Subject: Robot cars for our technical schools

Dear design office,

Our regional education authority supplies technical schools with teaching equipment. We want a small robot car on four mecanum wheels, so that pupils can program travel forwards, sideways and turning on the spot. We will buy 2,000 a year under one tender. Price weighs most in the award, so this must be a cheap product. The schools keep it for years, though, and their technicians must be able to replace wheels, drives and circuit boards with ordinary hand tools.

The car runs indoors on dry, hard floors at 15 to 30 °C. It must reach 0.5 m/s on a charged battery, carry 0.5 kg on top and run for 2 hours on a charge. Pupils will drive it into walls at full speed. Nothing under the body may hang lower than 5 mm above the floor. Without payload it may weigh 1.3 kg at most, and it must fit our storage trays, 320 x 200 mm and 230 mm high, with its wiring in place. We allow no more than 12 V on board. One switch, reached from above, must cut all power.

The schools already own two things that the car must take. One is the Uno R3 controller board, 68.6 x 53.3 mm, with its standard holes. Its pin headers and USB socket must be reachable without dismantling anything. The other is the HC-SR04 range sensor, a 45 x 20 mm board with two cans 16 mm across and about 26 mm apart. One of these should look out on each of the four sides.

Lessons also call for radio control, line following, an infrared remote, a buzzer, and measurement of temperature, humidity, light and sound. Pupils will add fittings of their own with M3 screws, so please leave places for them.

Kind regards,
Purchasing, Technical Education

## Design

**What a classroom floor does to four wheels**

The heaviest car allowed, 1.3 kg plus 0.5 kg of payload, weighs 17.7 N. A stiff frame on an uneven floor can stand on two opposite corners, so I design each wheel for half of that, about 9 N. A pivoting axle would keep all four wheels loaded, but adds a joint and parts to a cheap car. I keep the frame rigid, but a lightly loaded wheel then lets the car veer, which stays open.

**Three plates instead of one**

The two controllers' boards, two motor drivers, 5 V converter and cell holder cover about 16,000 mm². A single deck 100 mm wide between the wheels and as long as the tray has 32,000 mm². Half would be gone before payload, wiring and pupils' fittings. Three decks of 255 x 150 mm on brass posts solve that.

The gaps follow from what stands in them. The drivers' heat sinks reach 31.6 mm above the base deck, and their guards 35.6 mm, so a 30 mm gap fails and I take 40 mm. The side sensors' plugs reach 41.5 mm above the middle deck, so that gap is 50 mm.

The decks are 1.5 mm aluminium 5052-H32. With 5 N in the middle of the 201 mm between posts, a strip 100 mm wide sags 5 x 201³ / (48 x 70,000 x 28) = 0.4 mm. Acrylic 3 mm thick weighs nearly the same and sags three times as far.

**Flanges in place of motor brackets**

The base deck's edges fold down into four flanges, and each gear motor bolts inside one. Separate brackets would add four parts and their screws. A wheel's 9 N acts 23.5 mm from the flange's middle plane, on a bend 54.5 mm long: 211 N mm / 20.4 mm³ = 10.3 MPa, against at least 160 at yield for this alloy.

**Forty-eight to one**

Each wheel has a brushed size 130 motor. A 60 mm wheel at 190 rpm travels at 0.6 m/s, and the motor then turns at 9,100 rpm, so the ratio is 48. A ratio of 120 would give only about 0.26 m/s at 6 V. Four stages do it: 3 x 2.5 x 2 x 3.2. The first is a crown gear, which lets the motor lie along the car.

Every mesh pairs acetal with nylon. At the peak wheel torque of 0.078 N m the last mesh carries 0.078 / 0.008 = 9.8 N on a face of 2.7 mm. With a form factor of 0.3 that is 24 MPa.

The output gear and the tail shaft are joined by a 2 mm hardened steel axle, on which the second gear runs. The wheel's overhang puts 12 N on the tail bearing, and 12 x 14.3 mm / 0.785 mm³ is about 220 MPa in the axle. That is why it is hardened. The shafts run greased in the ABS case, in bores 2.7 mm long.

**Nine rollers in two hub halves**

The rollers stand at 45 degrees on a circle of 24.1 mm radius. Each has a nylon core, a TPE tyre and a 2 mm steel pin. Lobes enclose the rollers at both ends, so a hub in one piece could not leave its mould. I split it into two ABS halves joined by five screws. The pins' knurls bite into the inner half, and their plain ends slip into blind holes in the outer one.

The inner lobes end at 28.9 mm radius. If the wheel leans by an estimated 1.3 degrees, they lose 24 x tan 1.3° = 0.5 mm of their 1.1 mm over the floor. A flange bent one degree too far takes another 0.4 mm, so the bend angle must be gauged. The tyres' squeeze under load must fit in the 0.2 mm left, and has to be measured.

**Turning sets the wheels' order**

Forward and sideways travel need only like wheels on the diagonals. Turning asks for more. If the top rollers formed a diamond, the turning lever would be only 72.7 - 58.5 = 14 mm, and the rollers would spin 5.8 times as fast as the rim. With an assumed roller drag of 0.045, a laden wheel would need 0.045 x 4.0 N x 5.8 x 0.03 m = 0.031 N m, against 0.04 rated. With the payload over the front axle, the front wheels would need about 0.04, which leaves nothing spare. Their motors would draw some 0.6 A each, while their fuses hold only 0.5 A for good.

So the top rollers form an X, with the same parts. The lever is then 72.7 + 58.5 = 131 mm, the rollers spin at 0.63 of the rim's speed, and the front wheels need about 0.04 x 0.63 / 5.8 = 0.004 N m.

**Two cells and a lossy bridge**

Two protected 18650 cells in series give 7.4 V, and 8.4 V when full. The L298N bridges lose about 2 V of it. Four nickel cells at 4.8 V would leave under 3 V for the motors, or half the speed. The cells hold 2.6 Ah x 7.4 V = 19 Wh.

When the car pushes at a wall, a bridge's two motors can go on drawing the 0.5 A each that their fuses hold, and it sheds 2 V x 1 A = 2 W. At 10 W/m²K its 3,500 mm² sink runs some 57 K above the room, so signal leads keep 10 mm away. In a 30 °C room that is 87 °C, which burns a finger. So a nylon guard stands over each sink, held by two of the driver board's screws. Air comes in under its ends, rises along the fins and leaves by slots in its roof. How much hotter the sink runs under it has to be tested. Each motor has a resettable fuse against a stall. It is sure to open at 1 A, which a stalled motor draws only on full cells. On emptier cells it can overheat, so protection against a stall is missed. The fuses must open lower, and yet hold what a laden car draws in sideways travel; at what current has to be worked out. There are no encoders, so speed is open loop and straight travel depends on matched motors.

**Eyes, controller and leads**

The Uno lies on the top deck with its headers open and its USB socket forward. The side sensors stand on the middle deck's tabs, the front one hangs under that deck's nose, and the rear one stands on the base deck's tail. A line sensor hangs on 25 mm posts under the base deck, just ahead of the front axle. An ESP32 (not drawn) on the main board gives the radio link and works the drivers, the climate sensor and the infrared module. The Uno reads range, light and sound and works the buzzer. There is no UV lamp under the car: no lesson needs one, and pupils who lift the car would look into it.

Leads pass through windows in the decks or round their edges. The main board's sockets differ in their number of ways, so some leads fit only their own. The two drivers' leads can still be exchanged, and so can those of the climate sensor and the infrared module, and the three-way plugs of the sound sensor and the controllers' link. The last swap puts the 5 V supply on the link, so these pairs need sockets of different ways. A cable tie takes the pull off each motor's solder tabs.

**Making 2,000 a year**

The decks and the bumper are cut by laser, which needs no press tool, and both upper decks are one part. With 72,000 rollers, 8,000 gear trains and 8,000 wheels a year, hubs, rollers, gears and gear cases are moulded, and so are the 4,000 guards. The gear cases' walls lean by 1 degree, to leave their mould. The heat sink is sawn from a profile. The sensor brackets are acrylic, cut by laser and bent hot. The gearbox needs many moulds. It keeps the outer sizes of the common TT gear motor, so a bought unit remains a way out if the price demands it.

**Building and repair**

Gear motors go in first. Lock nuts sit in moulded traps, so the bolts are driven from outside alone. The guards go on with the drivers, and the bumper and strap with the top deck. The drivers' terminals are clamped before the middle deck goes on, and the main board's before the top deck. Wheels, jumper leads and cells come last. A wheel comes off with its cap and one screw. A drive takes longer, because both upper decks must come up to reach its terminals.

**Check against the brief**

- Forwards and sideways: met by layout and torque. Sideways the rollers spin at 1.41 of the rim's speed, which needs 0.04 x 1.41 / 5.8 = 0.01 N m of the rated 0.04. Straight travel isn't shown: the veer must be measured, and may call for encoders or a pivoting axle. Turning on the spot: met, with 0.004 N m needed of the rated 0.04 when the payload lies over the front axle. The roller drag in both sums is assumed, so turning and sideways travel are still to be tested.
- Speed 0.5 m/s: met, 0.6 on full cells and about 0.54 at 7.4 V. It falls below 0.5 as they empty.
- Payload 0.5 kg: met for strength (251 N mm / 37.5 mm³ = 7 MPa in the deck) and sag (0.4 mm). It must lie low in front of the Uno, under the leads and clear of the USB plug. Nothing else would stop it flying off at a wall, so a hook-and-loop strap runs fore and aft over it, through the top deck's front right window and nose slot. Its hold is to be tested with the walls.
- Two hours: met when cruising, 19 Wh / 7 W = 2.7 h. Turning with the payload adds about 0.04 A a motor, which still leaves 2.6 Ah / 1.1 A = 2.4 h. Sideways travel adds about 0.08 A, and 2.6 / 1.3 = 2.0 h has nothing spare, so it isn't shown: the current must be measured, and larger cells may be needed.
- Walls at full speed: to be tested. The cell holder overhangs the tail by 27 mm and would strike first in reverse, with the lithium cells in it. So a bumper, a flat plate bolted under the top deck, reaches 5 mm past it and leads the blow into the deck. The side sensors lie flush with the wheels' faces and would share a sideways blow, so they must be set further in.
- Floor clearance 5 mm: met, 8.4 under the line sensor.
- Mass 1.3 kg: met, estimated at 1.03 to 1.13. The bumper, guards and strap are 0.03 kg of that.
- Tray: met, 287 x 176 mm with the bumper and about 205 high over the wire loops.
- 12 V: met, 8.4 at most.
- One switch: met for the cells, by a rocker in the top deck. A USB lead that is plugged in still feeds the Uno. Through the Uno's 5 V lead it would feed the 5 V sensors too, so a Schottky diode at the 5 V splice bars the way. It takes about 0.3 V and leaves the Uno 4.7 V, of which it needs 4.5, so the converter must be specified to hold 4.8 under load. Question to the buyer: may the Uno itself stay live?
- Uno access and four range sensors: met. The sensors are glued into their brackets, and are replaced with them. Schools' own sensors would need glue too, so the brackets must get clips.
- 15 to 30 °C: to be tested at the heat sinks.
- Other lesson functions: met but for radio, each has its sensor or device on board. The ESP32 has yet to be placed, and its reach between aluminium decks tested.
- Hand tools: met for wheels, complete drives and screwed-on boards. A bare motor needs a soldering iron. So does the 5 V converter, whose output is soldered into the splices, so it must get a plug.
- Kept for years: not shown. Brushes, gears and ABS bores need an endurance run before release.
- M3 places: met, by spare 3.2 mm holes and slots in all decks.
- 2,000 a year: met by the choice of processes. Price: not costed, which must be done before the tender.

The model below doesn't yet have the lower fuses, the sockets of different ways, the side sensors set further in, the brackets' clips, the converter's plug or a place for the ESP32, and these hold up its release.

design.py (build123d, millimetres) builds the pieces and their assembly, and ends with product, the parts list, where each made piece names the folder of its shop programs. Its other words: bodies: what moves as one, the first standing still; joins: how the copies of a body hold; joints: a tree, each at 0 in the pose drawn; couples: gears, screws, belts and cables; rolls: how it runs on the floor; cables: drawn only; order: each copy with the way it comes from, and how far; show: about six seconds of the product at work; along: threaded on before the wire is fixed; carries: the load of its use; yearly: how many are made in a year; spec: the ratings, loads, sizes and flows of such a product; drives: what moves each axis; tools: tool points with their payload. Part 1 of 3:

FILE: design.py
"""A robot car of three decks on four mecanum wheels. x is forward, y to its left, z up."""
import functools
import math

from build123d import *


UP = (Align.CENTER, Align.CENTER, Align.MIN)
DOWN = (Align.CENTER, Align.CENTER, Align.MAX)
DRAFT = 1  # of moulded walls, degrees
M3, M3_CLEAR = 3, 3.2
TAPPER, TAPPER_PILOT, TAPPER_CLEAR, TAPPER_SEAT = 2.2, 1.7, 2.4, 4.6  # tapping screw ST2.2, its holes and the room for its head
PIN = 2  # the steel pins and axles, and the motor's shaft
PIN_RUN, PIN_PRESS = 2.1, 1.98  # holes that run on them, and that grip them in acetal
PIN_SEAT, PIN_SLIP, LEAD_IN = 1.985, 2.05, 0.35  # holes in ABS that grip them and that only guide them; the chamfer at a mouth

# Decks and posts
SHEET = 1.5
DECK_LENGTH, DECK_WIDTH, WAIST = 255, 150, 100
NOSE_RADIUS, NOSE_HALF = 150, 42  # the arc across each end, and how far to the side it runs
EAR_X, BASE_EAR_RADIUS = 95, 7
TAB, BASE_TAB = 37, 26  # widths of the side tabs
POST_X, POST_Y, POST_FLATS, POST_STUD = 100.5, 50, 4.7, 6
POST_SHORT, POST_LONG, POST_CAP = 20, 30, 6
POST_SENSOR, SPACER_THREAD = 25, 4.5
BASE_Z = 43.5  # top faces of the decks
MIDDLE_Z = BASE_Z + 2 * POST_SHORT + SHEET
TOP_Z = MIDDLE_Z + POST_LONG + POST_SHORT + SHEET
TAB_HOLE = (7, 70)
QUARTER_HOLES = [(POST_X, POST_Y), (110, 58.5), (117, 46.5), (124, 7), (85.5, 44), TAB_HOLE]  # in all four quarters
TAB_MIDDLE_Y, AXLE_HOLE_X = 56.5, 58
STRIP_HOLES = [(30, 39), (46, 39)]  # upper decks, in all four quarters but at the switch
WIDE_HOLES = [(55, 42.5), (55, -42.5), (37, 42.5), (37, -42.5), (26.5, -32), (108, -31)]  # the upper decks have them end for end
WIDE_HOLE, UPPER_TAB_HOLE = 3.6, (12.5, -45)
BASE_TAB_HOLE = (-11, -43.5)  # set in from the flange's relief
BEND_HOLE = (24.5, -44)  # in the base deck only
NOSE_SLOT_X, NOSE_SLOT_LENGTH = 116, 63
EAR_SLOT = ((101, 63.5), (114.5, 37.5))
NOSE_OPENING_X, NOSE_OPENING = 99, 18
WINDOW_X, WINDOW_Y, WINDOW, WINDOW_NOTCH = 58.5, 24.2, (21, 10.4), (7, 4)
VENT_X, VENT_YS, VENT = 94, (17, 25, 32.5), (8, 4)
STRAP_SLOT_X, STRAP_SLOT_Y, STRAP_SLOT, EDGE_NOTCH = 37.5, 28, (12, 3), 1
TAB_SLOT_Y, TAB_SLOT = 48.5, (15, 3.2)
SWITCH_AT = (-20, 41)  # the switch's cut-out is a cable way in the middle deck
BUMPER_X, BUMPER_HALF, BUMPER_GAP, BUMPER_HOLE = (109, 159.5), 54, (121, 38), QUARTER_HOLES[2]  # under the top deck's tail; it reaches 5 past the cell holder
PAYLOAD_STRAP = (10, 1.5)  # width, thickness
FLANGE_X, FLANGE_DEPTH, FLANGE_CORNER, BEND_RADIUS = (18.5, 73), 27, 3, 1.5
RELIEF_Y, RELIEF_X = 46, (80, 85)  # the reliefs beside the flanges; the outer one runs out on a slant

# Wheels; z is the axle, and points outward
WHEEL_D, WHEEL_WIDTH = 60, 30.6
AXLE_X, AXLE_Z, WHEEL_FACE_Y = 58.5, WHEEL_D / 2, 88
ROLLERS, ROLLER_ANGLE, ROLLER_D, ROLLER_LENGTH, ROLLER_PLAY = 9, 45, 11.8, 27, 0.3
TYRE_LENGTH, TYRE_END_D = 24.4, 9.05  # its crown follows the wheel's circle
CORE_D, CORE_END_D, CORE_BORE = 8.6, 7.8, 2.15
CORE_LENGTH, CORE_NOSE_D = 26.4, 4.2  # a small nose at each end takes the thrust, with little friction
ROLLER_CIRCLE = (WHEEL_D - ROLLER_D) / 2
LOBE_S = ROLLER_LENGTH / 2 + ROLLER_PLAY  # the lobes' flat faces, along the roller
LOBE_Z = LOBE_S * math.cos(math.radians(ROLLER_ANGLE))
HUB_FACE = WHEEL_WIDTH / 2
LOBE_START, LOBE_RADII = 9, (23.6, 28.2, 29.5, 29.4, 28.2, 25.8, 23.2, 21.6)  # the rim at even steps over one roller's pitch, from this angle past the roller's middle
FACE_R = 17.5  # the flat of the wheel's face
LOBE_ROWS = [(LOBE_Z, 1), (11.2, 0.97), (12.6, 0.9), (13.8, 0.76), (14.6, 0.55), (15.05, 0.28), (HUB_FACE, 0)]  # height and fullness
ROLLER_PIN_LENGTH, KNURL_D, KNURL_LENGTH, KNURL_TEETH = 34, 2.14, 3.5, 10
PIN_HOLE_END, PIN_BOSS_END, PIN_BOSS_D = 16.5, 17.7, 4.9  # along the roller: the outer lobe's blind hole, and the inner lobe's boss
INNER_RIM_R = 28.9  # the inner lobes and their bosses stay off the floor as the wheel leans under its load
HUB_WALL = 1.6
CAP_D, CAP_THICK, CAP_Z, CAP_CUP_R = 27.6, 1.7, 13.8, 12.8
CAP_FINGER, CAP_BARB, CAP_WINDOW = (0.8, 4), 0.35, (3, 5.6)
CAP_NOTCH_R, CAP_UNDERCUT = 12, (2, 4, 0.8)  # a blade goes through the notch and under the cap, to lever it off
CAP_FLAT = 0.45  # keeps the gate's mark off the hub
OUTER_FLOOR_Z, INNER_FLOOR_Z, INNER_CUP_R = 7, 7.6, 16
HUB_SCREWS, HUB_SCREW_R, HUB_JOINT_Z = 5, 12, -1
HEXAGON, HEXAGON_END_Z, HUB_BOSS_D, HUB_KEY = 6.8, 4, 10.4, 4.4
COUPLING_D, COUPLING_SOCKET, FIT_DRAFT = 9, 7.5, 0.5  # shaft, coupling and hub have one taper, so that they bear all along
SHAFT_GRIP, HEXAGON_GRIP = 0.05, 0.03  # the coupling is a push fit at both ends

# Gear motors, to the outer sizes of the TT type
CASE_FRONT, CASE_BACK, CASE_WIDTH, CASE_HALF, CASE_WALL = 11.3, -26.3, 22.5, 9.4, 1.3
CASE_FLOOR = CASE_HALF - 1.4
CRADLE_END, CRADLE_WALL, CRADLE_PLAY, CRADLE_DRAFT = -37, 1, 0.1, 3
HOOK_X, HOOK = -31, (2.8, 4.4, 1.3)  # the face that holds the strap; length, width, height
LUG_X, LUG_WIDTH, LUG_HALF = 14.3, 5.4, 1.5
MOUNT_X, MOUNT_Y = -20.5, 8.75
CASE_SCREW_X, CASE_SCREW_Y, CASE_SCREW_SINK = -23, 4.9, 2
PEG_X, PEG_Y, PEG_D, CORE_HOLE_AT = 8.2, 8.1, 1.8, (-24, 8.6)
NUT_TRAP, NUT_TRAP_WALL, NUT_TRAP_HIGH = 5.7, 1.1, 2  # across flats
SHAFT_D, SHAFT_FLATS, SHAFT_OUT, TAIL_OUT, SHAFT_PLAY = 5.4, 3.7, 10, 9, 0.1
BEARING_D, BEARING_Z = 7.4, CASE_HALF + 1.3  # a collar lengthens each of the shaft's bearings
FLATS_Z = BEARING_Z + 0.1
MODULE, PRESSURE_ANGLE, BACKLASH, CROWN_BACKLASH, GEAR_CENTRES = 0.5, 20, 0.08, 0.18, 10.5  # with all play taken up, the spur stages keep a contact ratio of 1.2
STAGES = [(9, 27, 0.3), (12, 30, 0.3), (14, 28, 0.2), (10, 32, 0.35)]  # pinion, wheel, profile shift: 3 x 2.5 x 2 x 3.2 = 48
CROWN_Z, CROWN_RADII = (-4.3, -3.05, -1.95, 1.2), (6.6, 7.6)  # underside, roots, tips, top of its pinion
CROWN_REST_Z, CROWN_REST_RADII, CROWN_REST_WIDTH = CROWN_Z[0] - 0.05, (5.5, 6.5), 7  # a curved rib under the mesh keeps the crown from tipping
SECOND_Z = (-4.75, -1.5, 0.8, 4.7)  # hub, wheel, pinion, top
THIRD_Z = (1.35, 3.2, 4.6, 7.8)
OUTPUT_Z = (4.95, 7.65, 7.85)  # wheel, thrust collar, top
OUTPUT_GATE_X, GATE_POCKET = 5.2, (2.6, 0.5)  # the output gear's gate lies in a pocket, so that its mark passes over the third gear
TAIL_Z = (-7.85, -6.6, -4.9)  # collar, neck, top
GEAR_HUB_D, THRUST_D = 4.4, 7.6
GEAR_PIN_LENGTH, AXLE_LENGTH, AXLE_TOP = 18, 24, 11.2  # the axle runs through both bearings, and ends 1.4 short of the wheel screw
GEAR_PIN_FOOT = CASE_HALF + 0.6 - GEAR_PIN_LENGTH
PINION_X = (-19.8, -15.4)
MOTOR_D, MOTOR_FLATS, MOTOR_CAN, MOTOR_LENGTH, MOTOR_BOSS_D, MOTOR_BOSS_H = 20.1, 15.1, 20, 25, 6.1, 1.6
MOTOR_X, MOTOR_TAB_Y = CASE_BACK + 0.2, 7.4
MOTOR_TIE, MOTOR_TIE_Z, MOTOR_TIE_HEAD, MOTOR_LEAD_AT = (2.5, 1), -17, (5, 3.6, 4.7), (7.3, -7.85)  # cable tie 2.5 x 100, and the leads under it
STRAP_WIDTH, STRAP_THICK, STRAP_BEND, STRAP_END, STRAP_WINDOW = 12.6, 0.6, 1.5, -27.5, (4, 5)
SEAM_Y = WAIST / 2 - SHEET - CASE_HALF
WHEEL_Z = WHEEL_FACE_Y - HUB_FACE - SEAM_Y  # the wheel's middle, from the seam
# Each corner: which end, which side, the hand of its rollers; seen from above, the top rollers form an X
CORNERS = {"front right": (1, -1, -1, 35), "rear right": (-1, -1, 1, 22), "front left": (1, 1, 1, 0), "rear left": (-1, 1, -1, 20)}


def quarters(x, y):
    return [(x, y), (-x, y), (-x, -y), (x, -y)]


def polar(radius, degrees):
    return radius * math.cos(math.radians(degrees)), radius * math.sin(math.radians(degrees))


def turned(*outline):
    """A solid of revolution about z from (radius, z) corners."""
    with BuildPart() as solid:
        with BuildSketch(Plane.XZ):
            with BuildLine():
                Polyline(*outline, close=True)
            make_face()
        revolve(axis=Axis.Z)
    return solid.part


def drafted(d, root, end, draft=DRAFT):
    """A round boss or core pin along z that is d across at its end, and grows toward its root."""
    return turned((0, root), (d / 2 + abs(end - root) * math.tan(math.radians(draft)), root), (d / 2, end), (0, end))


# The flanges' holes, as x, z from the deck's top face, and diameter: shaft, locating peg and strap hook
FLANGE_HOLES = [(AXLE_X + x, AXLE_Z - BASE_Z, d) for x, d in ((0, 8), (-GEAR_CENTRES, 4.5), (HOOK_X - HOOK[0] / 2, 6.5))]
FLANGE_BOLT_HOLES = [(AXLE_X + MOUNT_X, AXLE_Z - BASE_Z + y, M3_CLEAR) for y in (MOUNT_Y, -MOUNT_Y)]

# Boards; a place on a board is x, y and the angle of the part
PCB, SPACER, HEADER_PITCH = 1.6, 6, 2.54
TERMINAL_PITCH, TERMINAL_FRONT, TERMINAL_BACK, TERMINAL_HIGH, TERMINAL_WIRE_Z = 5, 4, 3.6, 10, 3.6
SOCKET_PITCH, SOCKET_DEEP, SOCKET_HIGH, PLUG_HIGH = 2, 4.5, 6, 8  # JST PH
JUMPER_LENGTH, JOINT_HALF, HEADER_PIN, PLUG_GRIP = 14, 12, 0.64, 0.03
DRIVER_X, DRIVER_Y, DRIVER_SIZE, DRIVER_PITCH = 63.5, -1.5, 44, 37
DRIVER_MOUNTS = quarters(DRIVER_PITCH / 2, DRIVER_PITCH / 2)
DRIVER_HOLES = [(end * DRIVER_X + x, DRIVER_Y + y) for end in (1, -1) for x, y in DRIVER_MOUNTS]
DRIVER_Z = BASE_Z + SPACER + PCB
DRIVER_TERMINALS = {"supply": (-17.4, -8.6, -90), "right": (-1, -17.4, 0), "left": (-1, 17.4, 180)}
DRIVER_SOCKET = (-18.4, 6.3, 90)
SINK_X, SINK_SIZE, SINK_WALL, SINK_FIN, SINK_FINS, SINK_RIB = 6.5, (15, 23, 24), 3, 1.3, (5.6, 10.85), (9, 6)
BRIDGE_SCREW_Z, BRIDGE_TAB, BRIDGE_ROWS, SINK_SCREW_X = 17.5, 1.6, (9.58, 4.5), 5.5  # Multiwatt 15
GUARD_X, GUARD, GUARD_WALL = 11.5, (27.6, 29.8, 28), 1.2
GUARD_BACK, GUARD_FRONT = (4.8, 10.8), (22.5, 8)  # from where its ends are cut away below, and how high: over the terminals, and for the air
UNO_CORNER, UNO_SIZE = (35.8, 30.3), (68.6, 53.3)  # the Uno lies turned round, with its USB socket forward
UNO_HOLES = [(13.97, 2.54), (66.04, 7.62), (66.04, 35.56), (15.24, 50.8)]  # Uno R3
UNO_HEADERS = {"digital high": (18.8, 50.8, 10), "digital low": (45.72, 50.8, 8), "power": (27.94, 2.54, 8), "analog": (50.8, 2.54, 6)}
UNO_HEADER_HIGH, UNO_Z = 8.5, TOP_Z + SPACER + PCB
UNO_JUMPERS = [*[("analog", k) for k in range(6)], *[("power", k) for k in (4, 5, 6)], *[("digital high", k) for k in (3, 8, 9)], *[("digital low", k) for k in range(5)]]
CONTROLLER_HOLES = [(UNO_CORNER[0] - x, UNO_CORNER[1] - y) for x, y in UNO_HOLES]
MAIN_X, MAIN_Y, MAIN_Z = (-34.5, 38), (-25, 32.5), MIDDLE_Z + SPACER + PCB
CONVERTER_TERMINAL, SUPPLY_TERMINAL = (-23.3, -20.5, 0), (4.5, -20.5, 0)
BATTERY_SOCKET, BATTERY_PITCH, BATTERY_PIN, BATTERY_HOLE, BATTERY_WAFER, BATTERY_PLUG_HIGH = (-19, 26.5, 0), 3.96, 1.14, 1.7, (7.9, 6.8, 3.2), 16.5  # JST VH
MAIN_SOCKETS = {"rear driver": (6, (-1.5, 28, 0)), "front driver": (6, (2, -7, 90)), "line sensor": (5, (19.5, 20, 0)), "programming": (7, (19.5, -12.3, 0)),
                "climate sensor": (4, (12, 28, 0)), "infrared": (4, (4, 20, 0)), "link": (3, (-5, 2, 90))}

# Sensors, supply and small fittings
SONAR_BOARD, SONAR_CAN, SONAR_CAN_X, SONAR_GAP = (45, 20), (16, 12), 13.2, 3  # HC-SR04; the gap is its crystal's height
BRACKET_THICK, BRACKET_BEND, BRACKET_FACE, BRACKET_HEEL, BRACKET_EYE_Z, BRACKET_LOBE_R, BRACKET_NOTCH = 3, 3, 12, 7, 20.5, 12.8, 3
LINE_BOARD, LINE_PITCH, LINE_Z = (24, 46), 14, BASE_Z - SHEET - POST_SENSOR  # it looks down from 8 above the floor
HOLDER, HOLDER_Y, HOLDER_WALL, HOLDER_SIDE, CELL_PITCH = (77, 41, 20), 2, 1.5, 17, 20
SADDLE_X, SADDLE = 24, (2, 1)  # ribs that keep the cells off the screw heads
CELL_D, CELL_LENGTH, CELL_BAY = 18.5, 68, 19  # 18650 with its protection
CONVERTER, CONVERTER_AT = (38, 34, 10), (-99, 2)
MODULE_SIZE, MODULE_PAD = (20, 12), 1.5
LINE_SOCKET_AT, MODULE_SOCKET_AT = (9, 0, 90), (7, 0, 90)
CLIMATE_AT, SOUND_AT, BUZZER_AT, INFRARED_AT = (0, 41.5), (22, 42), (-112, -30.5), (-11, 63, 90)
LED_D, LED_HIGH = 3, 5.2
LIGHT_LEG, LIGHT_BEND, SPLICE_BORE = (0.5, 14, 4), 60, 4.6  # the legs' thickness, and their lengths behind and before the bend
HARNESS_LENGTH, HARNESS_BORE = 18, 4.8  # the 5 V and the ground splice
USB_AT, USB_TURN, USB_GRIP = (-32, -41.5), 210, (19, 16, 8)
WIRE, POWER_WIRE, BUNDLE = 1.3, 1.6, 2.6

# The main switch
ROCKER_SWITCH_L = 21  # rim length, in front of the panel
ROCKER_SWITCH_W = 15  # rim width
ROCKER_SWITCH_RIM = 2  # rim thickness
ROCKER_SWITCH_CUT_L = 19.2  # cut-out length
ROCKER_SWITCH_CUT_W = 13  # cut-out width
ROCKER_SWITCH_PANEL_MIN = 0.8  # thinnest panel
ROCKER_SWITCH_PANEL_MAX = 2.5  # thickest panel
ROCKER_SWITCH_DEPTH = 12.5  # body depth behind the panel's front, without the tabs
ROCKER_SWITCH_TILT = 10  # tilt of the rocker to either side
ROCKER_SWITCH_TAB_W = 4.8  # width of the push-on tabs
ROCKER_SWITCH_TAB_L = 7.5  # length of the tabs
ROCKER_SWITCH_TABS = [[0, 0], [7, 0]]  # tabs' places, x and y


# ---------------------------------------------------------------- decks

def deck_plan(tab, edge, ear_radius, vent_ys, holes, wide_holes):
    """A deck from above. edge: the corners of one wheel recess, from the tab to the ear."""
    nose = (DECK_LENGTH / 2 - NOSE_RADIUS + math.sqrt(NOSE_RADIUS ** 2 - NOSE_HALF ** 2), NOSE_HALF)
    with BuildSketch() as plan:
        with BuildLine():
            Polyline((DECK_LENGTH / 2, 0), (0, 0), (0, DECK_WIDTH / 2), (tab / 2, DECK_WIDTH / 2), *edge, (EAR_X, WAIST / 2), (EAR_X, DECK_WIDTH / 2))
            arc = TangentArc((DECK_LENGTH / 2, 0), nose, tangent=(0, 1))
            TangentArc(nose, (EAR_X, DECK_WIDTH / 2), tangent=arc % 1)
        make_face()
        fillet(plan.vertices().group_by(Axis.Y)[-1].sort_by(Axis.X)[-1], ear_radius)
        fillet(plan.vertices().sort_by_distance((tab / 2, DECK_WIDTH / 2))[0], max(2, ear_radius / 2))
        with Locations((WINDOW_X, WINDOW_Y)):
            Rectangle(*WINDOW, mode=Mode.SUBTRACT)
        with Locations((WINDOW_X, WINDOW_Y - (WINDOW[1] + WINDOW_NOTCH[1]) / 2)):
            Rectangle(*WINDOW_NOTCH, mode=Mode.SUBTRACT)
        for y in vent_ys:
            with Locations((VENT_X, y)):
                Rectangle(*VENT, mode=Mode.SUBTRACT)
        with Locations((STRAP_SLOT_X, STRAP_SLOT_Y)):
            Rectangle(*STRAP_SLOT, mode=Mode.SUBTRACT)
        with Locations((0, TAB_SLOT_Y)):
            Rectangle(*TAB_SLOT, mode=Mode.SUBTRACT)
        with Locations((NOSE_SLOT_X, 0)):
            SlotOverall(NOSE_SLOT_LENGTH, M3_CLEAR, rotation=90, mode=Mode.SUBTRACT)
        SlotCenterPoint((Vector(EAR_SLOT[0]) + Vector(EAR_SLOT[1])) / 2, EAR_SLOT[1], M3_CLEAR, mode=Mode.SUBTRACT)
        mirror(about=Plane.XZ)
        mirror(about=Plane.YZ)
        with Locations((NOSE_OPENING_X, 0), (-NOSE_OPENING_X, 0)):
            Circle(NOSE_OPENING / 2, mode=Mode.SUBTRACT)
        with Locations(*[p for hole in QUARTER_HOLES for p in quarters(*hole)], (0, TAB_MIDDLE_Y), (0, -TAB_MIDDLE_Y), *holes):
            Circle(M3_CLEAR / 2, mode=Mode.SUBTRACT)
        with Locations((AXLE_HOLE_X, 0), (-AXLE_HOLE_X, 0), *wide_holes):
            Circle(WIDE_HOLE / 2, mode=Mode.SUBTRACT)
    return plan.sketch


def upper_plan():
    side, near, far = WAIST / 2, STRAP_SLOT_X - STRAP_SLOT[0] / 2, STRAP_SLOT_X + STRAP_SLOT[0] / 2
    edge = [(TAB / 2, side), (near, side), (near, side - EDGE_NOTCH), (far, side - EDGE_NOTCH), (far, side)]
    strip_holes = [p for hole in STRIP_HOLES for p in quarters(*hole) if math.dist(p, SWITCH_AT) > ROCKER_SWITCH_CUT_W]
    with BuildSketch() as plan:
        add(deck_plan(TAB, edge, 1, VENT_YS, strip_holes + DRIVER_HOLES + CONTROLLER_HOLES, [UPPER_TAB_HOLE, *[(-x, y) for x, y in WIDE_HOLES]]))
        with Locations(SWITCH_AT):
            Rectangle(ROCKER_SWITCH_CUT_L, ROCKER_SWITCH_CUT_W, mode=Mode.SUBTRACT)
    return plan.sketch


def base_plan(flange_y):
    """The base deck from above, with its flanges running out to flange_y."""
    edge = [(BASE_TAB / 2, RELIEF_Y), (FLANGE_X[0], RELIEF_Y), (FLANGE_X[0], flange_y), (FLANGE_X[1], flange_y), (FLANGE_X[1], RELIEF_Y),
            (RELIEF_X[0], RELIEF_Y), (RELIEF_X[1], WAIST / 2)]
    return deck_plan(BASE_TAB, edge, BASE_EAR_RADIUS, (), DRIVER_HOLES, [BASE_TAB_HOLE, *WIDE_HOLES])


def make_upper_deck():
    with BuildPart() as deck:
        extrude(upper_plan(), amount=SHEET, dir=(0, 0, -1))
    return deck.part


def make_base_deck():
    side, bend = WAIST / 2, BEND_RADIUS + SHEET
    with BuildPart() as flange:
        with BuildSketch(Plane.YZ.offset(FLANGE_X[0])):
            with BuildLine():
                RadiusArc((side - bend, 0), (side, -bend), bend)
                Polyline((side, -bend), (side, -FLANGE_DEPTH), (side - SHEET, -FLANGE_DEPTH), (side - SHEET, -bend))
                RadiusArc((side - SHEET, -bend), (side - bend, -SHEET), -BEND_RADIUS)
                Line((side - bend, -SHEET), (side - bend, 0))
            make_face()
        extrude(amount=FLANGE_X[1] - FLANGE_X[0], dir=(1, 0, 0))
        fillet(flange.edges().filter_by(Axis.Y).group_by(Axis.Z)[0], FLANGE_CORNER)
        with BuildSketch(Plane.XZ):
            for x, z, d in FLANGE_HOLES + FLANGE_BOLT_HOLES:
                with Locations((x, z)):
                    Circle(d / 2)
        extrude(amount=-side, mode=Mode.SUBTRACT)
        mirror(about=Plane.XZ)
        mirror(about=Plane.YZ)
    with BuildPart() as deck:
        extrude(base_plan(side - bend), amount=SHEET, dir=(0, 0, -1))
        add(flange.part)
        with Locations(BEND_HOLE):
            Hole(M3_CLEAR / 2, SHEET)
    return deck.part


def make_bumper():
    """z = 0 is its top face, which lies against the top deck."""
    with BuildPart() as bumper:
        with BuildSketch():
            with Locations((-BUMPER_X[1], 0)):
                RectangleRounded(BUMPER_X[1] - BUMPER_X[0], 2 * BUMPER_HALF, 6, align=(Align.MIN, Align.CENTER))
            with Locations((-BUMPER_GAP[0], 0)):
                Rectangle(BUMPER_GAP[0], 2 * BUMPER_GAP[1], align=(Align.MIN, Align.CENTER), mode=Mode.SUBTRACT)  # clear of the cell holder's nuts
            with Locations(*both_sides(-BUMPER_HOLE[0], BUMPER_HOLE[1])):
                Circle(M3_CLEAR / 2, mode=Mode.SUBTRACT)
        extrude(amount=-SHEET)
    return bumper.part


def make_payload_strap():
    """Closed round the deck, with no load under it. z = 0 is the deck's top face."""
    wide, thick = PAYLOAD_STRAP
    rear, front = WINDOW_X + WINDOW[0] / 2 - 0.1, NOSE_SLOT_X - M3_CLEAR / 2 + 0.1
    with BuildPart() as strap:
        with Locations(((rear + front) / 2, 0, -SHEET / 2)):
            Box(front - rear + 2 * thick, wide, SHEET + 2 * thick)
            Box(front - rear, 2 * wide, SHEET, mode=Mode.SUBTRACT)
    return strap.part


# ---------------------------------------------------------------- wheels

def roller_place(hand, k=0):
    """Roller k in its wheel; z runs along its pin toward the outer face."""
    return Rot(0, 0, k * 360 / ROLLERS) * Pos(ROLLER_CIRCLE, 0, 0) * Rot(-hand * ROLLER_ANGLE, 0, 0)


def roller_places(hand):
    return [roller_place(hand, k) for k in range(ROLLERS)]


@functools.cache
def roller_room(hand):
    """What a roller's end needs above the rim's parting plane."""
    with BuildPart() as room:
        with Locations(roller_place(hand)):
            add(turned((0, 0), (ROLLER_D / 2 + 1.7, 0), (TYRE_END_D / 2 + 0.3, LOBE_S), (0, LOBE_S)), rotation=(0, 0, hand * 90))
    return room.part


@functools.cache
def hub_rim(hand):
    """The lobed rim that both halves of a hub share, face up."""
    step = 360 / ROLLERS / len(LOBE_RADII)
    with BuildPart() as rim:
        for z, fullness in LOBE_ROWS:
            with BuildSketch(Plane.XY.offset(z)):
                with BuildLine():
                    points = [polar(FACE_R + (r - FACE_R) * fullness, hand * (LOBE_START + k * step)) for k, r in enumerate(LOBE_RADII * ROLLERS)]
                    add(Edge.make_spline([Vector(p) for p in points[-1:] + points[:-1]], periodic=True, parameters=list(range(len(points) + 1))))
                make_face()
        loft()
        with Locations(*[place * Pos(0, 0, LOBE_S) for place in roller_places(hand)]):
            add(turned((0, -0.5), (3.1, -0.5), (2.7, 0.8), (1.6, 2.4), (0, 2.4)))  # thrust face under each pin
        with PolarLocations(0, ROLLERS):
            add(roller_room(hand), mode=Mode.SUBTRACT)
    return rim.part


@functools.cache
def outer_hub_moulding(hand):
    under, seat = OUTER_FLOOR_Z - HUB_WALL, CAP_Z - CAP_THICK
    wall = CAP_CUP_R + HUB_WALL
    with BuildPart() as hub:
        add(hub_rim(hand))
        add(turned((0, under), (wall, under), (wall + 0.15, LOBE_Z + 1), (0, LOBE_Z + 1)))  # cup
        add(turned((wall + 0.8, LOBE_Z - 0.1), (18.6, LOBE_Z - 0.1), (18.4, 12.6), (17.8, 13.3), (16.6, 13.3), (wall + 1.2, 11.6)), mode=Mode.SUBTRACT)  # cored from behind
        with PolarLocations(HUB_SCREW_R, HUB_SCREWS):
            add(drafted(2 * TAPPER, under, HUB_JOINT_Z, 0.7))
            add(drafted(TAPPER_PILOT, HUB_JOINT_Z, under, 0.5), mode=Mode.SUBTRACT)
        add(turned((0, OUTER_FLOOR_Z), (CAP_CUP_R, OUTER_FLOOR_Z), (CAP_CUP_R + 0.1, seat - 0.4), (CAP_CUP_R + 0.4, seat), (CAP_D / 2 + 0.1, seat),
                   (CAP_D / 2 + 0.15, CAP_Z), (CAP_D / 2 + 0.6, HUB_FACE - 0.5), (CAP_D / 2 + 2.6, HUB_FACE + 0.5), (0, HUB_FACE + 0.5)), mode=Mode.SUBTRACT)  # the cap's recess
        with BuildSketch(Plane.XY.offset(under)):
            with PolarLocations(CAP_CUP_R - 1, HUB_SCREWS, 180 / HUB_SCREWS):
                Rectangle(*CAP_WINDOW)  # windows for the cap's fingers
            Circle(CAP_CUP_R, mode=Mode.INTERSECT)
        extrude(amount=HUB_WALL, mode=Mode.SUBTRACT)
        with BuildSketch(Plane.XY.offset(under)):
            Circle(HUB_BOSS_D / 2 + 0.05)  # pilot; its flat lines the two halves' lobes up
            with Locations((HUB_KEY + 0.05, 0)):
                Rectangle(2, HUB_BOSS_D, align=(Align.MIN, Align.CENTER), mode=Mode.SUBTRACT)
        extrude(amount=HUB_WALL, mode=Mode.SUBTRACT)
    return hub.part


def pin_boss(hand):
    """On an inner lobe: a full wall round the pin's knurl, and a square face for the drill and the press."""
    with BuildPart() as boss:
        with BuildSketch(Plane(roller_place(hand) * Pos(0, 0, PIN_BOSS_END))):
            with Locations((0, hand * PIN_BOSS_D / 2)):
                SlotOverall(2 * PIN_BOSS_D, PIN_BOSS_D, rotation=90)
        extrude(amount=LOBE_S + 0.4 - PIN_BOSS_END)
        with BuildSketch(Plane.XY.offset(LOBE_Z)):
            with Locations((ROLLER_CIRCLE, hand * LOBE_Z)):
                SlotOverall(2 * PIN_BOSS_D + 0.6, PIN_BOSS_D - 0.1, rotation=90)
        extrude(amount=HUB_FACE - LOBE_Z, taper=DRAFT, mode=Mode.INTERSECT)
    return boss.part


@functools.cache
def inner_hub_moulding(hand):
    under, joint, end = INNER_FLOOR_Z - HUB_WALL, -HUB_JOINT_Z, -OUTER_FLOOR_Z
    wall = INNER_CUP_R + HUB_WALL
    with BuildPart() as hub:
        add(hub_rim(hand))
        with Locations(*[place * Pos(0, 0, PIN_BOSS_END) for place in roller_places(hand)]):
            Box(PIN_BOSS_D + 0.2, 2 * PIN_BOSS_D, PIN_BOSS_D / 2, align=UP, mode=Mode.SUBTRACT)  # lays each boss's face open
        with PolarLocations(0, ROLLERS):
            add(pin_boss(hand))
        add(turned((0, 0), (INNER_RIM_R - 0.2, 0), (INNER_RIM_R, LOBE_Z), (INNER_RIM_R - 0.1, HUB_FACE), (0, HUB_FACE)), mode=Mode.INTERSECT)
        add(turned((0, under), (wall, under), (wall + 0.15, LOBE_Z + 1), (0, LOBE_Z + 1)))  # cup
        add(turned((0, under), (HUB_BOSS_D / 2 + 0.2, under), (HUB_BOSS_D / 2, end + 2), (HUB_BOSS_D / 2 - 0.02, end + 0.4), (HUB_BOSS_D / 2 - 0.4, end), (0, end)))
        with Locations((HUB_KEY, 0, end)):
            Box(2, HUB_BOSS_D, HUB_WALL + 0.6, align=(Align.MIN, Align.CENTER, Align.MIN), mode=Mode.SUBTRACT)  # the pilot's flat
        add(turned((0, INNER_FLOOR_Z), (INNER_CUP_R, INNER_FLOOR_Z), (INNER_CUP_R + 0.1, LOBE_Z + 0.6), (INNER_CUP_R + 2.2, LOBE_Z + 2.2),
                   (INNER_CUP_R + 2.8, HUB_FACE + 1), (0, HUB_FACE + 1)), mode=Mode.SUBTRACT)
        with PolarLocations(HUB_SCREW_R, HUB_SCREWS):
            add(drafted(TAPPER_SEAT + 2.4, under, joint))
            add(drafted(TAPPER_SEAT, INNER_FLOOR_Z, joint + HUB_WALL), mode=Mode.SUBTRACT)
            Cylinder(TAPPER_CLEAR / 2, 2 * under, mode=Mode.SUBTRACT)
        with BuildSketch(Plane.XY.offset(-HEXAGON_END_Z)):
            RegularPolygon(HEXAGON / 2, 6, major_radius=False)
        extrude(amount=HEXAGON_END_Z + INNER_FLOOR_Z, taper=-FIT_DRAFT, mode=Mode.SUBTRACT)
        Cylinder(TAPPER_CLEAR / 2 + 0.1, 2 * HUB_FACE, mode=Mode.SUBTRACT)
    return hub.part


def pin_hole(depth):
    """Drilled and countersunk along z."""
    r = PIN_SLIP / 2
    return turned((0, -0.2), (r + LEAD_IN + 0.2, -0.2), (r, LEAD_IN), (r, depth), (0, depth + 0.6))


def outer_hub(hand):
    with BuildPart() as hub:
        add(outer_hub_moulding(hand))
        with Locations(*[place * Pos(0, 0, LOBE_S) for place in roller_places(hand)]):  # blind, so that the lobes stay smooth
            add(pin_hole(PIN_HOLE_END - LOBE_S), mode=Mode.SUBTRACT)
    return hub.part


def inner_hub(hand):
    with BuildPart() as hub:
        add(inner_hub_moulding(hand))
        with Locations(*[place * Pos(0, 0, PIN_BOSS_END) for place in roller_places(hand)]):  # the pins are pressed in flush, and stay 0.2 off the blind holes' floors
            add(pin_hole(PIN_BOSS_END - LOBE_S + 1), rotation=(180, 0, 0), mode=Mode.SUBTRACT)
    return hub.part


def make_outer_hub_right_hand():
    return outer_hub(1)


def make_outer_hub_left_hand():
    return outer_hub(-1)


def make_inner_hub_right_hand():
    return inner_hub(1)


def make_inner_hub_left_hand():
    return inner_hub(-1)


def make_roller_core():
    end, nose = CORE_LENGTH / 2, ROLLER_LENGTH / 2
    with BuildPart() as core:
        add(turned((0, -end), (CORE_END_D / 2, -end), (CORE_D / 2, 0), (CORE_END_D / 2, end), (0, end)))
        fillet(core.edges().filter_by(GeomType.CIRCLE).group_by(SortBy.RADIUS)[0], 0.6)
        for way in (1, -1):
            add(drafted(CORE_NOSE_D, way * end, way * nose, 20))
            add(drafted(CORE_BORE, way * nose, 0, 0.5), mode=Mode.SUBTRACT)
            add(drafted(PIN, way * nose, way * (nose - 0.5), 45), mode=Mode.SUBTRACT)  # leads the pin in
    return core.part


def make_roller_tyre():
    end = TYRE_LENGTH / 2
    bore = (CORE_D - (CORE_D - CORE_END_D) * TYRE_LENGTH / CORE_LENGTH) / 2
    with BuildPart() as tyre:
        with BuildSketch(Plane.XZ):
            with BuildLine():
                ThreePointArc((TYRE_END_D / 2, -end), (ROLLER_D / 2, 0), (TYRE_END_D / 2, end))
                Polyline((TYRE_END_D / 2, end), (bore, end), (CORE_D / 2, 0), (bore, -end), (TYRE_END_D / 2, -end))
            make_face()
        revolve(axis=Axis.Z)
    return tyre.part


def cap_undercut():
    deep, wide, high = CAP_UNDERCUT
    with BuildPart() as undercut:
        with BuildSketch(Plane.XY.offset(CAP_Z - CAP_THICK)):
            with Locations((CAP_NOTCH_R - deep, 0)):
                Rectangle(3 * deep, wide, align=(Align.MIN, Align.CENTER))
        extrude(amount=high, taper=3)
    return undercut.part


def make_hub_cap():
    back, catch = CAP_Z - CAP_THICK, OUTER_FLOOR_Z - HUB_WALL - 0.05
    outside, inside, crest = CAP_CUP_R - 0.1, CAP_CUP_R - 0.1 - CAP_FINGER[0], catch - CAP_BARB
    with BuildPart() as cap:
        add(turned((inside - 0.05, back), (outside, back), (outside, catch + 0.1), (CAP_CUP_R + CAP_BARB, crest), (CAP_CUP_R + CAP_BARB, crest - 0.3),
                   (outside - 0.1, crest - 1.3), (inside + 0.05, crest - 1.3)))  # the barbs lead in at 30 degrees and let go at 45
        with BuildSketch(Plane.XY.offset(back)):
            with PolarLocations(CAP_CUP_R, HUB_SCREWS, 180 / HUB_SCREWS):
                Rectangle(5, CAP_FINGER[1])
        extrude(amount=-back, taper=DRAFT, mode=Mode.INTERSECT)  # five fingers are left of the skirt
        add(drafted(CAP_D - 0.1, back, CAP_Z, 2))
        fillet(cap.edges().group_by(Axis.Z)[-1], 0.3)
        with BuildSketch(Plane.XY.offset(back)):
            with Locations((0, CAP_D / 2 - CAP_FLAT)):
                Rectangle(CAP_D / 2, 1, align=(Align.CENTER, Align.MIN))
        extrude(amount=CAP_THICK, taper=-2, mode=Mode.SUBTRACT)
        add(cap_undercut(), mode=Mode.SUBTRACT)
        with BuildSketch(Plane.XY.offset(back)):
            with Locations((CAP_NOTCH_R, 0)):
                Rectangle(CAP_UNDERCUT[1], CAP_UNDERCUT[1] - 0.6, align=(Align.MIN, Align.CENTER))
        extrude(amount=CAP_THICK, taper=-DRAFT, mode=Mode.SUBTRACT)
    return cap.part


def shaft_section(play=0.0):
    """The TT shaft: 5.4 with two flats 3.7 apart."""
    with BuildSketch() as section:
        Circle((SHAFT_D + play) / 2)
        Rectangle(SHAFT_FLATS + play, 2 * SHAFT_D, mode=Mode.INTERSECT)
    return section.sketch


def make_coupling():
    """z = 0 lies on the end of the shaft."""
    shoulder, end = WHEEL_Z - INNER_FLOOR_Z - CASE_HALF - SHAFT_OUT - 0.3, WHEEL_Z + HEXAGON_END_Z - CASE_HALF - SHAFT_OUT
    slope = 2 * math.tan(math.radians(FIT_DRAFT))
    with BuildPart() as coupling:
        add(turned((0, -COUPLING_SOCKET), (COUPLING_D / 2, -COUPLING_SOCKET), (COUPLING_D / 2 + 0.07, 0), (COUPLING_D / 2 - 0.25, 1.6),
                   (COUPLING_D / 2 - 0.35, shoulder), (0, shoulder)))
        with BuildSketch(Plane.XY.offset(shoulder)):
            RegularPolygon((HEXAGON + HEXAGON_GRIP + slope * (end - shoulder)) / 2, 6, major_radius=False)
        extrude(amount=end - shoulder, taper=FIT_DRAFT)
        chamfer(coupling.faces().sort_by(Axis.Z)[-1].edges(), 0.4)
        extrude(shaft_section(-SHAFT_GRIP - slope * (CASE_HALF + SHAFT_OUT - FLATS_Z)), amount=-COUPLING_SOCKET, taper=-FIT_DRAFT, mode=Mode.SUBTRACT)
        chamfer(coupling.faces().sort_by(Axis.Z)[0].inner_wires()[0].edges(), LEAD_IN)
        add(drafted(TAPPER_CLEAR, end, 0, 0.5), mode=Mode.SUBTRACT)
    return coupling.part


# ---------------------------------------------------------------- gear motors

def half_tooth(teeth, shift, radius):
    """Half the angle of an involute tooth at that radius, in radians. The wheels give all the backlash, so that the pinions keep their tips."""
    pressure, pitch = math.radians(PRESSURE_ANGLE), MODULE * teeth / 2
    here = math.acos(min(pitch * math.cos(pressure) / radius, 1))
    thick = MODULE * (math.pi / 2 + 2 * shift * math.tan(pressure)) - (BACKLASH if shift < 0 else 0)
    return thick / (2 * pitch) + math.tan(pressure) - pressure - math.tan(here) + here


def gear_outline(teeth, shift, first):
    """Spur teeth; the first points toward that angle."""
    pitch = MODULE * teeth / 2
    root, tip = pitch - MODULE * (1.25 - shift), pitch + MODULE * (1 + shift)
    foot = max(root, pitch * math.cos(math.radians(PRESSURE_ANGLE)))
    spot = lambda k, side, r: polar(r, first + k * 360 / teeth + side * math.degrees(half_tooth(teeth, shift, r)))
    with BuildSketch() as outline:
        with BuildLine():
            for k in range(teeth):
                for side in (-1, 1):
                    ThreePointArc(*[spot(k, side, r) for r in (foot, (foot + tip) / 2, tip)])
                    if foot > root:
                        Line(spot(k, side, root), spot(k, side, foot))
                Line(spot(k, -1, tip), spot(k, 1, tip))
                Line(spot(k, 1, root), spot(k + 1, -1, root))
        make_face()
    return outline.sketch


def toothed(stage, is_pinion, toward, z0, z1):
    """The pinion or wheel of a stage, with a tooth of the pinion and a gap of the wheel toward its mate."""
    pinion, wheel, shift = STAGES[stage]
    outline = gear_outline(pinion, shift, toward) if is_pinion else gear_outline(wheel, -shift, toward + 180 / wheel)
    with BuildPart() as gear:
        extrude(Pos(0, 0, z0) * outline, amount=z1 - z0, dir=(0, 0, 1))
    return gear.part


def gate_relief(inside, z):
    """A shallow ring round a thrust face, in which the gate mark of the gear below runs free."""
    return turned((inside - 0.05, z - 0.1), (inside + 1.6, z - 0.1), (inside + 1.4, z + 0.45), (inside, z + 0.45))


def make_motor_pinion():
    with BuildPart() as pinion:
        add(toothed(0, True, 0, 0, PINION_X[1] - PINION_X[0]))
        Cylinder(PIN_PRESS / 2, 20, mode=Mode.SUBTRACT)
    return pinion.part


def make_crown_gear():
    (pinion, teeth, shift), (under, root, tip, top) = STAGES[0], CROWN_Z
    with BuildPart() as tooth:
        for radius in CROWN_RADII:  # the flanks lean further toward the rim
            rolls = radius * pinion / teeth
            lean = math.tan(math.acos(MODULE * pinion / 2 * math.cos(math.radians(PRESSURE_ANGLE)) / rolls))
            half = rolls * (math.pi / pinion - half_tooth(pinion, shift, rolls)) - CROWN_BACKLASH / 2
            high, low = half - (rolls + tip) * lean, half - (rolls + root) * lean
            with BuildSketch(Plane.YZ.offset(radius)):
                Polygon((-low, root), (low, root), (high, tip), (-high, tip), align=None)
        loft(ruled=True)
    with BuildPart() as gear:
        with Locations((0, 0, under)):
            Cylinder(CROWN_RADII[1] + 0.1, root - under, align=UP)
        with PolarLocations(0, teeth, 180 + 180 / teeth):
            add(tooth.part)
        add(toothed(1, True, 0, root, top))
        Cylinder(PIN_RUN / 2, 20, mode=Mode.SUBTRACT)
    return gear.part


def compound_gear(stage, toward, levels):
    hub, wheel, pinion, top = levels
    with BuildPart() as gear:
        add(drafted(GEAR_HUB_D, wheel, hub))
        add(toothed(stage, False, toward, wheel, pinion))
        add(toothed(stage + 1, True, toward, pinion, top))
        Cylinder(PIN_RUN / 2, 20, mode=Mode.SUBTRACT)
    return gear.part


def make_second_gear():
    return compound_gear(1, 180, SECOND_Z)


def make_third_gear():
    return compound_gear(2, 0, THIRD_Z)


def make_output_gear():
    wheel, collar, top = OUTPUT_Z
    flats, end = FLATS_Z, CASE_HALF + SHAFT_OUT
    with BuildPart() as gear:
        add(toothed(3, False, 180, wheel, collar))
        add(turned((0, collar), (THRUST_D / 2, collar), (THRUST_D / 2, top), (SHAFT_D / 2, top), (SHAFT_D / 2, flats),
                   (SHAFT_FLATS / 2 - 0.1, flats + 1), (0, flats + 1)))  # the flats run out on a cone
        extrude(Pos(0, 0, flats) * shaft_section(), amount=end - flats, taper=FIT_DRAFT)
        chamfer(gear.faces().sort_by(Axis.Z)[-1].edges(), 0.3)
        add(gate_relief(1.9, wheel), mode=Mode.SUBTRACT)
        with Locations((OUTPUT_GATE_X, 0)):
            add(drafted(GATE_POCKET[0], wheel, wheel + GATE_POCKET[1], 10), mode=Mode.SUBTRACT)
        with Locations((0, 0, wheel)):
            Cylinder(PIN_PRESS / 2, AXLE_TOP - wheel, align=UP, mode=Mode.SUBTRACT)
        add(drafted(TAPPER_PILOT, end, AXLE_TOP, 0.5), mode=Mode.SUBTRACT)
    return gear.part


def make_tail_shaft():
    collar, neck, top = TAIL_Z
    flats, end = -FLATS_Z, -CASE_HALF - TAIL_OUT
    with BuildPart() as shaft:
        add(turned((0, flats), (SHAFT_D / 2, flats), (SHAFT_D / 2, collar), (THRUST_D / 2, collar), (THRUST_D / 2, neck), (GEAR_HUB_D / 2 + 0.1, neck),
                   (GEAR_HUB_D / 2, top), (0, top)))
        extrude(Pos(0, 0, flats) * shaft_section(), amount=end - flats, taper=FIT_DRAFT)
        chamfer(shaft.faces().sort_by(Axis.Z)[0].edges(), 0.3)
        with Locations((0, 0, top)):
            Cylinder(PIN_PRESS / 2, top - AXLE_TOP + AXLE_LENGTH, align=DOWN, mode=Mode.SUBTRACT)
        add(drafted(TAPPER_PILOT, end, AXLE_TOP - AXLE_LENGTH - 1.5, 0.5), mode=Mode.SUBTRACT)
    return shaft.part


def can_section(more=0.0):
    """Across the motor's can, grown by more; the flats face y."""
    with BuildSketch() as section:
        Circle(MOTOR_D / 2 + more)
        Rectangle(2 * MOTOR_D, MOTOR_FLATS + 2 * more, mode=Mode.INTERSECT)
    return section.sketch


def both_sides(x, y):
    return [(x, y), (x, -y)]


@functools.cache
def case_half():
    """What the gear case and its cover share, above the seam."""
    flat = MOTOR_FLATS / 2 + CRADLE_PLAY + CRADLE_WALL
    with BuildPart() as bed:  # the motor's
        extrude(Plane.YZ.offset(MOTOR_X + 1) * can_section(CRADLE_PLAY), amount=-MOTOR_LENGTH)
        split(bisect_by=Plane((MOTOR_X, 0, MOTOR_FLATS / 2 + CRADLE_PLAY), z_dir=(1, 0, math.tan(math.radians(0.6)))), keep=Keep.BOTTOM)
    with BuildPart() as half:
        with BuildSketch() as plan:
            with Locations((CASE_BACK, 0)):
                Rectangle(CASE_FRONT - CASE_BACK, CASE_WIDTH, align=(Align.MIN, Align.CENTER))
            fillet(plan.vertices().group_by(Axis.X)[-1], 5)
            fillet(plan.vertices().group_by(Axis.X)[0], 1.5)
        extrude(amount=CASE_HALF, taper=DRAFT)
        fillet(half.edges().group_by(Axis.Z)[-1], 0.6)
        extrude(Plane.YZ.offset(CASE_BACK + 0.6) * can_section(CRADLE_PLAY + CRADLE_WALL), amount=CRADLE_END - CASE_BACK - 0.6)
        split(bisect_by=Plane.XY)
        split(bisect_by=Plane((CRADLE_END, 0, 0), z_dir=(1, 0, -math.tan(math.radians(CRADLE_DRAFT)))))
        with BuildSketch():
            with Locations(((CASE_FRONT - 1 + LUG_X + LUG_WIDTH / 2) / 2 - 1, 0)):
                SlotOverall(LUG_X + LUG_WIDTH / 2 - CASE_FRONT + 3, LUG_WIDTH)
            with Locations((LUG_X, 0)):
                Circle(M3 / 2, mode=Mode.SUBTRACT)
        extrude(amount=LUG_HALF)
        with BuildSketch(Plane.XZ):
            Polygon((HOOK_X - HOOK[0], flat), (HOOK_X, flat), (HOOK_X, flat + HOOK[2]), (HOOK_X - 0.9, flat + HOOK[2]), align=None)
        extrude(amount=HOOK[1] / 2, both=True)
        with BuildSketch() as room:
            with Locations((CASE_BACK + CASE_WALL, 0)):
                Rectangle(CASE_FRONT - CASE_BACK - 2 * CASE_WALL, CASE_WIDTH - 2 * CASE_WALL, align=(Align.MIN, Align.CENTER))
            fillet(room.vertices().group_by(Axis.X)[-1], 5 - CASE_WALL)
        extrude(amount=CASE_FLOOR, taper=DRAFT, mode=Mode.SUBTRACT)
        with BuildSketch():  # a block in each rear corner for the bolt and the screw, a boss in each front corner
            for side in (1, -1):
                with Locations((CASE_BACK + 0.7, side * (CASE_SCREW_Y - 1.6))):
                    Rectangle(MOUNT_X + 2.6 - CASE_BACK - 0.7, CASE_WIDTH / 2 - CASE_SCREW_Y + 1, align=(Align.MIN, Align.MIN if side > 0 else Align.MAX))
            with Locations(*both_sides(CASE_SCREW_X, CASE_SCREW_Y)):
                Circle(TAPPER + 0.1)
            with Locations(*both_sides(PEG_X, PEG_Y)):
                Circle(PEG_D / 2 + 0.9)
        extrude(amount=CASE_FLOOR + 0.5, taper=-DRAFT / 2)
        add(bed.part, mode=Mode.SUBTRACT)
        with Locations(*both_sides(*CORE_HOLE_AT)):
            add(drafted(1.5, 0, CASE_FLOOR, 0.5), mode=Mode.SUBTRACT)  # cores the block out
        with Locations(Plane.YZ.offset(CASE_BACK)):
            Cylinder(MOTOR_BOSS_D / 2 + 0.05, 2 * CASE_WALL + 1, mode=Mode.SUBTRACT)
        with Locations(*both_sides(MOUNT_X, MOUNT_Y)):
            add(drafted(M3 + 0.1, 0, CASE_HALF, 0.5), mode=Mode.SUBTRACT)
        add(drafted(BEARING_D, CASE_HALF, BEARING_Z))
        Cylinder((SHAFT_D + SHAFT_PLAY) / 2, 3 * CASE_HALF, mode=Mode.SUBTRACT)
    return half.part


def crown_rest():
    with BuildPart() as rib:
        with BuildSketch(Plane.XY.offset(CROWN_REST_Z)):
            Rectangle(GEAR_CENTRES, CROWN_REST_WIDTH, align=(Align.MAX, Align.CENTER))
        extrude(amount=-CASE_FLOOR - CROWN_REST_Z, taper=-DRAFT)
        add(drafted(2 * CROWN_REST_RADII[1], -CASE_FLOOR, CROWN_REST_Z), mode=Mode.INTERSECT)
        add(drafted(2 * CROWN_REST_RADII[0], CROWN_REST_Z, -CASE_FLOOR), mode=Mode.SUBTRACT)
    return rib.part

def nut_trap():
    """A fence that keeps a lock nut from turning, so that its bolt is driven from outside alone. It is open at the case's edge and at the screw's seat."""
    with BuildPart() as fence:
        with BuildSketch():
            RegularPolygon(NUT_TRAP / 2 + NUT_TRAP_WALL, 6, major_radius=False)
            split(bisect_by=Plane.XZ.offset(MOUNT_Y + 0.9 - CASE_WIDTH / 2))
            with Locations((0, CASE_SCREW_Y + TAPPER_SEAT / 2 + 0.2 - MOUNT_Y)):
                Rectangle(NUT_TRAP, NUT_TRAP, align=Align.MAX, mode=Mode.SUBTRACT)
        extrude(amount=NUT_TRAP_HIGH, dir=(0, 0, -1), taper=DRAFT)
        with BuildSketch():
            RegularPolygon(NUT_TRAP / 2, 6, major_radius=False)
        extrude(amount=-NUT_TRAP_HIGH, taper=-DRAFT, mode=Mode.SUBTRACT)
    return fence.part


def make_gear_case():
    with BuildPart() as case:
        add(mirror(case_half(), about=Plane.XY, mode=Mode.PRIVATE))
        with Locations((-GEAR_CENTRES, 0)):
            add(drafted(GEAR_HUB_D, -CASE_FLOOR, CROWN_REST_Z))
            with Locations((0, 0, GEAR_PIN_FOOT)):
                Cylinder(PIN_SEAT / 2, CASE_HALF, align=UP, mode=Mode.SUBTRACT)
            add(crown_rest())
        with Locations((MOUNT_X, MOUNT_Y, -CASE_HALF)):
            add(nut_trap())
        with Locations((MOUNT_X, -MOUNT_Y, -CASE_HALF)):
            add(mirror(nut_trap(), about=Plane.XZ, mode=Mode.PRIVATE))
        with Locations((CASE_BACK + 1, 0, -CASE_FLOOR)):  # the floor is thicker round the seats of the screw heads
            Box(CASE_SCREW_X + 3.2 - CASE_BACK - 1, 2 * CASE_SCREW_Y, CASE_SCREW_SINK - 0.4, align=(Align.MIN, Align.CENTER, Align.MIN))
        with Locations(*both_sides(CASE_SCREW_X, CASE_SCREW_Y)):
            add(drafted(TAPPER_CLEAR, 0, -CASE_HALF, 0.5), mode=Mode.SUBTRACT)
            add(drafted(TAPPER_SEAT - 0.2, -CASE_HALF, CASE_SCREW_SINK - CASE_HALF), mode=Mode.SUBTRACT)
        with Locations(*both_sides(PEG_X, PEG_Y)):
            add(drafted(PEG_D, 0, -CASE_FLOOR + 2, 0.5), mode=Mode.SUBTRACT)
    return case.part


def make_gear_cover():
    with BuildPart() as cover:
        add(case_half())
        with Locations((-GEAR_CENTRES, 0)):
            add(drafted(4, CASE_HALF, CASE_HALF + 2))  # locates the gear motor in its flange, and holds the gear pin
            Cylinder(PIN_SLIP / 2, CASE_HALF + 0.8, align=UP, mode=Mode.SUBTRACT)
            add(drafted(PIN_SLIP, CASE_FLOOR, CASE_FLOOR + LEAD_IN, 30), mode=Mode.SUBTRACT)
            add(gate_relief(1.65, CASE_FLOOR), mode=Mode.SUBTRACT)
        with Locations(*both_sides(CASE_SCREW_X, CASE_SCREW_Y)):
            add(drafted(TAPPER_PILOT, 0, CASE_FLOOR, 0.5), mode=Mode.SUBTRACT)
        with Locations(*both_sides(PEG_X, PEG_Y)):
            add(turned((0, 0), (PEG_D / 2, 0), (PEG_D / 2, -1.7), (PEG_D / 2 - 0.3, -2), (0, -2)))
    return cover.part


def make_motor_strap():
    inside, back = MOTOR_FLATS / 2 + CRADLE_PLAY + CRADLE_WALL, MOTOR_X - MOTOR_LENGTH
    with BuildPart() as strap:
        with BuildSketch(Plane.XZ) as band:
            for more, mode in ((STRAP_THICK, Mode.ADD), (0, Mode.SUBTRACT)):
                with Locations((back - more, 0)):
                    RectangleRounded(2 * MOTOR_LENGTH, 2 * (inside + more), STRAP_BEND + more, align=(Align.MIN, Align.CENTER), mode=mode)
            split(bisect_by=Plane.YZ.offset(STRAP_END), keep=Keep.BOTTOM)
        extrude(amount=STRAP_WIDTH / 2, both=True)
        with Locations((HOOK_X - STRAP_WINDOW[0] / 2, 0)):
            Box(*STRAP_WINDOW, 4 * inside, mode=Mode.SUBTRACT)
        with Locations(Plane.YZ.offset(back)):
            Cylinder(MOTOR_BOSS_D / 2 + 0.2, 4, mode=Mode.SUBTRACT)
    return strap.part


def make_motor_tie():
    """Drawn tight round the can, the strap and both leads, so that no pull reaches the solder tabs."""
    strap = MOTOR_FLATS / 2 + CRADLE_PLAY + CRADLE_WALL + STRAP_THICK
    with BuildSketch() as bundle:
        add(can_section())
        Rectangle(STRAP_WIDTH, 2 * strap)
        with Locations(MOTOR_LEAD_AT, (-MOTOR_LEAD_AT[0], MOTOR_LEAD_AT[1])):
            Circle(WIRE / 2)
        make_hull()
    with BuildPart() as band:
        extrude(offset(bundle.sketch, MOTOR_TIE[1], mode=Mode.PRIVATE), amount=MOTOR_TIE[0] / 2, both=True)
        extrude(bundle.sketch, amount=MOTOR_TIE[0], both=True, mode=Mode.SUBTRACT)
        with Locations((0, -strap)):
            Box(*MOTOR_TIE_HEAD, align=(Align.CENTER, Align.MAX, Align.CENTER))
    return band.part


def make_motor_can():
    """Size 130. z = 0 is its face, and the shaft points to +z."""
    with BuildPart() as can:
        extrude(can_section(), amount=-MOTOR_CAN)
        fillet(can.edges().group_by(Axis.Z)[-1], 0.9)
        Cylinder(MOTOR_BOSS_D / 2, MOTOR_BOSS_H, align=UP)
        with Locations(*[Location((side * MOTOR_D / 2, 0, -3.5), (0, 90, 0)) for side in (1, -1)]):
            Cylinder(1.2, 1.6, mode=Mode.SUBTRACT)  # the magnets' stops
        with Locations(*[(side * MOTOR_D / 2, 0, -MOTOR_CAN) for side in (1, -1)]):
            Box(1.2, 2.5, 1.5, align=UP, mode=Mode.SUBTRACT)  # where the end cap is crimped in
        Cylinder(PIN / 2 + 0.02, 2 * MOTOR_LENGTH, mode=Mode.SUBTRACT)
    return can.part


def make_motor_end_cap():
    with BuildPart() as cap:
        extrude(Pos(0, 0, -MOTOR_CAN) * can_section(), amount=MOTOR_CAN - MOTOR_LENGTH)
        fillet(cap.edges().group_by(Axis.Z)[0], 1.2)
        with Locations((0, 0, -MOTOR_LENGTH)):
            Cylinder(MOTOR_BOSS_D / 2, 2, align=DOWN)
        Cylinder(PIN / 2 + 0.02, 2 * MOTOR_LENGTH + 2, mode=Mode.SUBTRACT)
        with Locations(*[(side * MOTOR_TAB_Y, -MOTOR_FLATS / 2 + 0.6, 2.5 - MOTOR_LENGTH) for side in (1, -1)]):
            Box(0.4, 3.2, 2, align=(Align.CENTER, Align.MAX, Align.CENTER))  # solder tabs
    return cap.part


def make_motor_rotor():
    with BuildPart() as rotor:
        with Locations((0, 0, PINION_X[1] - MOTOR_X)):
            Cylinder(PIN / 2, PINION_X[1] - MOTOR_X + MOTOR_LENGTH + 0.8, align=DOWN)
        chamfer(rotor.edges().filter_by(GeomType.CIRCLE), 0.2)
    return rotor.part


# ---------------------------------------------------------------- boards

def bare_board(x, y, holes):
    with BuildPart() as board:
        with BuildSketch():
            with Locations(((x[0] + x[1]) / 2, (y[0] + y[1]) / 2)):
                RectangleRounded(x[1] - x[0], y[1] - y[0], 2)
            with Locations(*holes):
                Circle(M3_CLEAR / 2, mode=Mode.SUBTRACT)
        extrude(amount=PCB)
    return board.part


def make_main_board():
    with BuildPart() as board:
        add(bare_board(MAIN_X, MAIN_Y, CONTROLLER_HOLES))
        with Locations(on(Pos(0, 0, PCB), BATTERY_SOCKET)):
            with GridLocations(BATTERY_PITCH, 0, 2, 1):
                Hole(BATTERY_HOLE / 2)
    return board.part


def make_driver_board():
    edges = (-DRIVER_SIZE / 2, DRIVER_SIZE / 2)
    return bare_board(edges, edges, DRIVER_MOUNTS + [(SINK_X + SINK_SCREW_X, 0)])


def heat_sink_section():
    deep, wide, _ = SINK_SIZE
    with BuildSketch() as section:
        Rectangle(SINK_WALL, wide, align=(Align.MIN, Align.CENTER))
        Rectangle(*SINK_RIB, align=(Align.MIN, Align.CENTER))
        with Locations(*[(0, side * y) for y in SINK_FINS for side in (1, -1)]):
            Rectangle(deep, SINK_FIN, align=(Align.MIN, Align.CENTER))
    return section.sketch


def make_heat_sink():
    with BuildPart() as sink:
        extrude(heat_sink_section(), amount=SINK_SIZE[2], dir=(0, 0, 1))
        with Locations((SINK_SCREW_X, 0, 0)):
            add(turned((0, 0), (M3 / 2, 0), (M3 / 2, 6), (1.25, 6), (1.25, 8), (0, 8.75)), mode=Mode.SUBTRACT)  # M3, for the board
        with Locations(Location((0, 0, BRIDGE_SCREW_Z), (0, 90, 0))):
            Cylinder(M3 / 2, SINK_RIB[0], align=UP, mode=Mode.SUBTRACT)  # M3, for the bridge's tab
    return sink.part
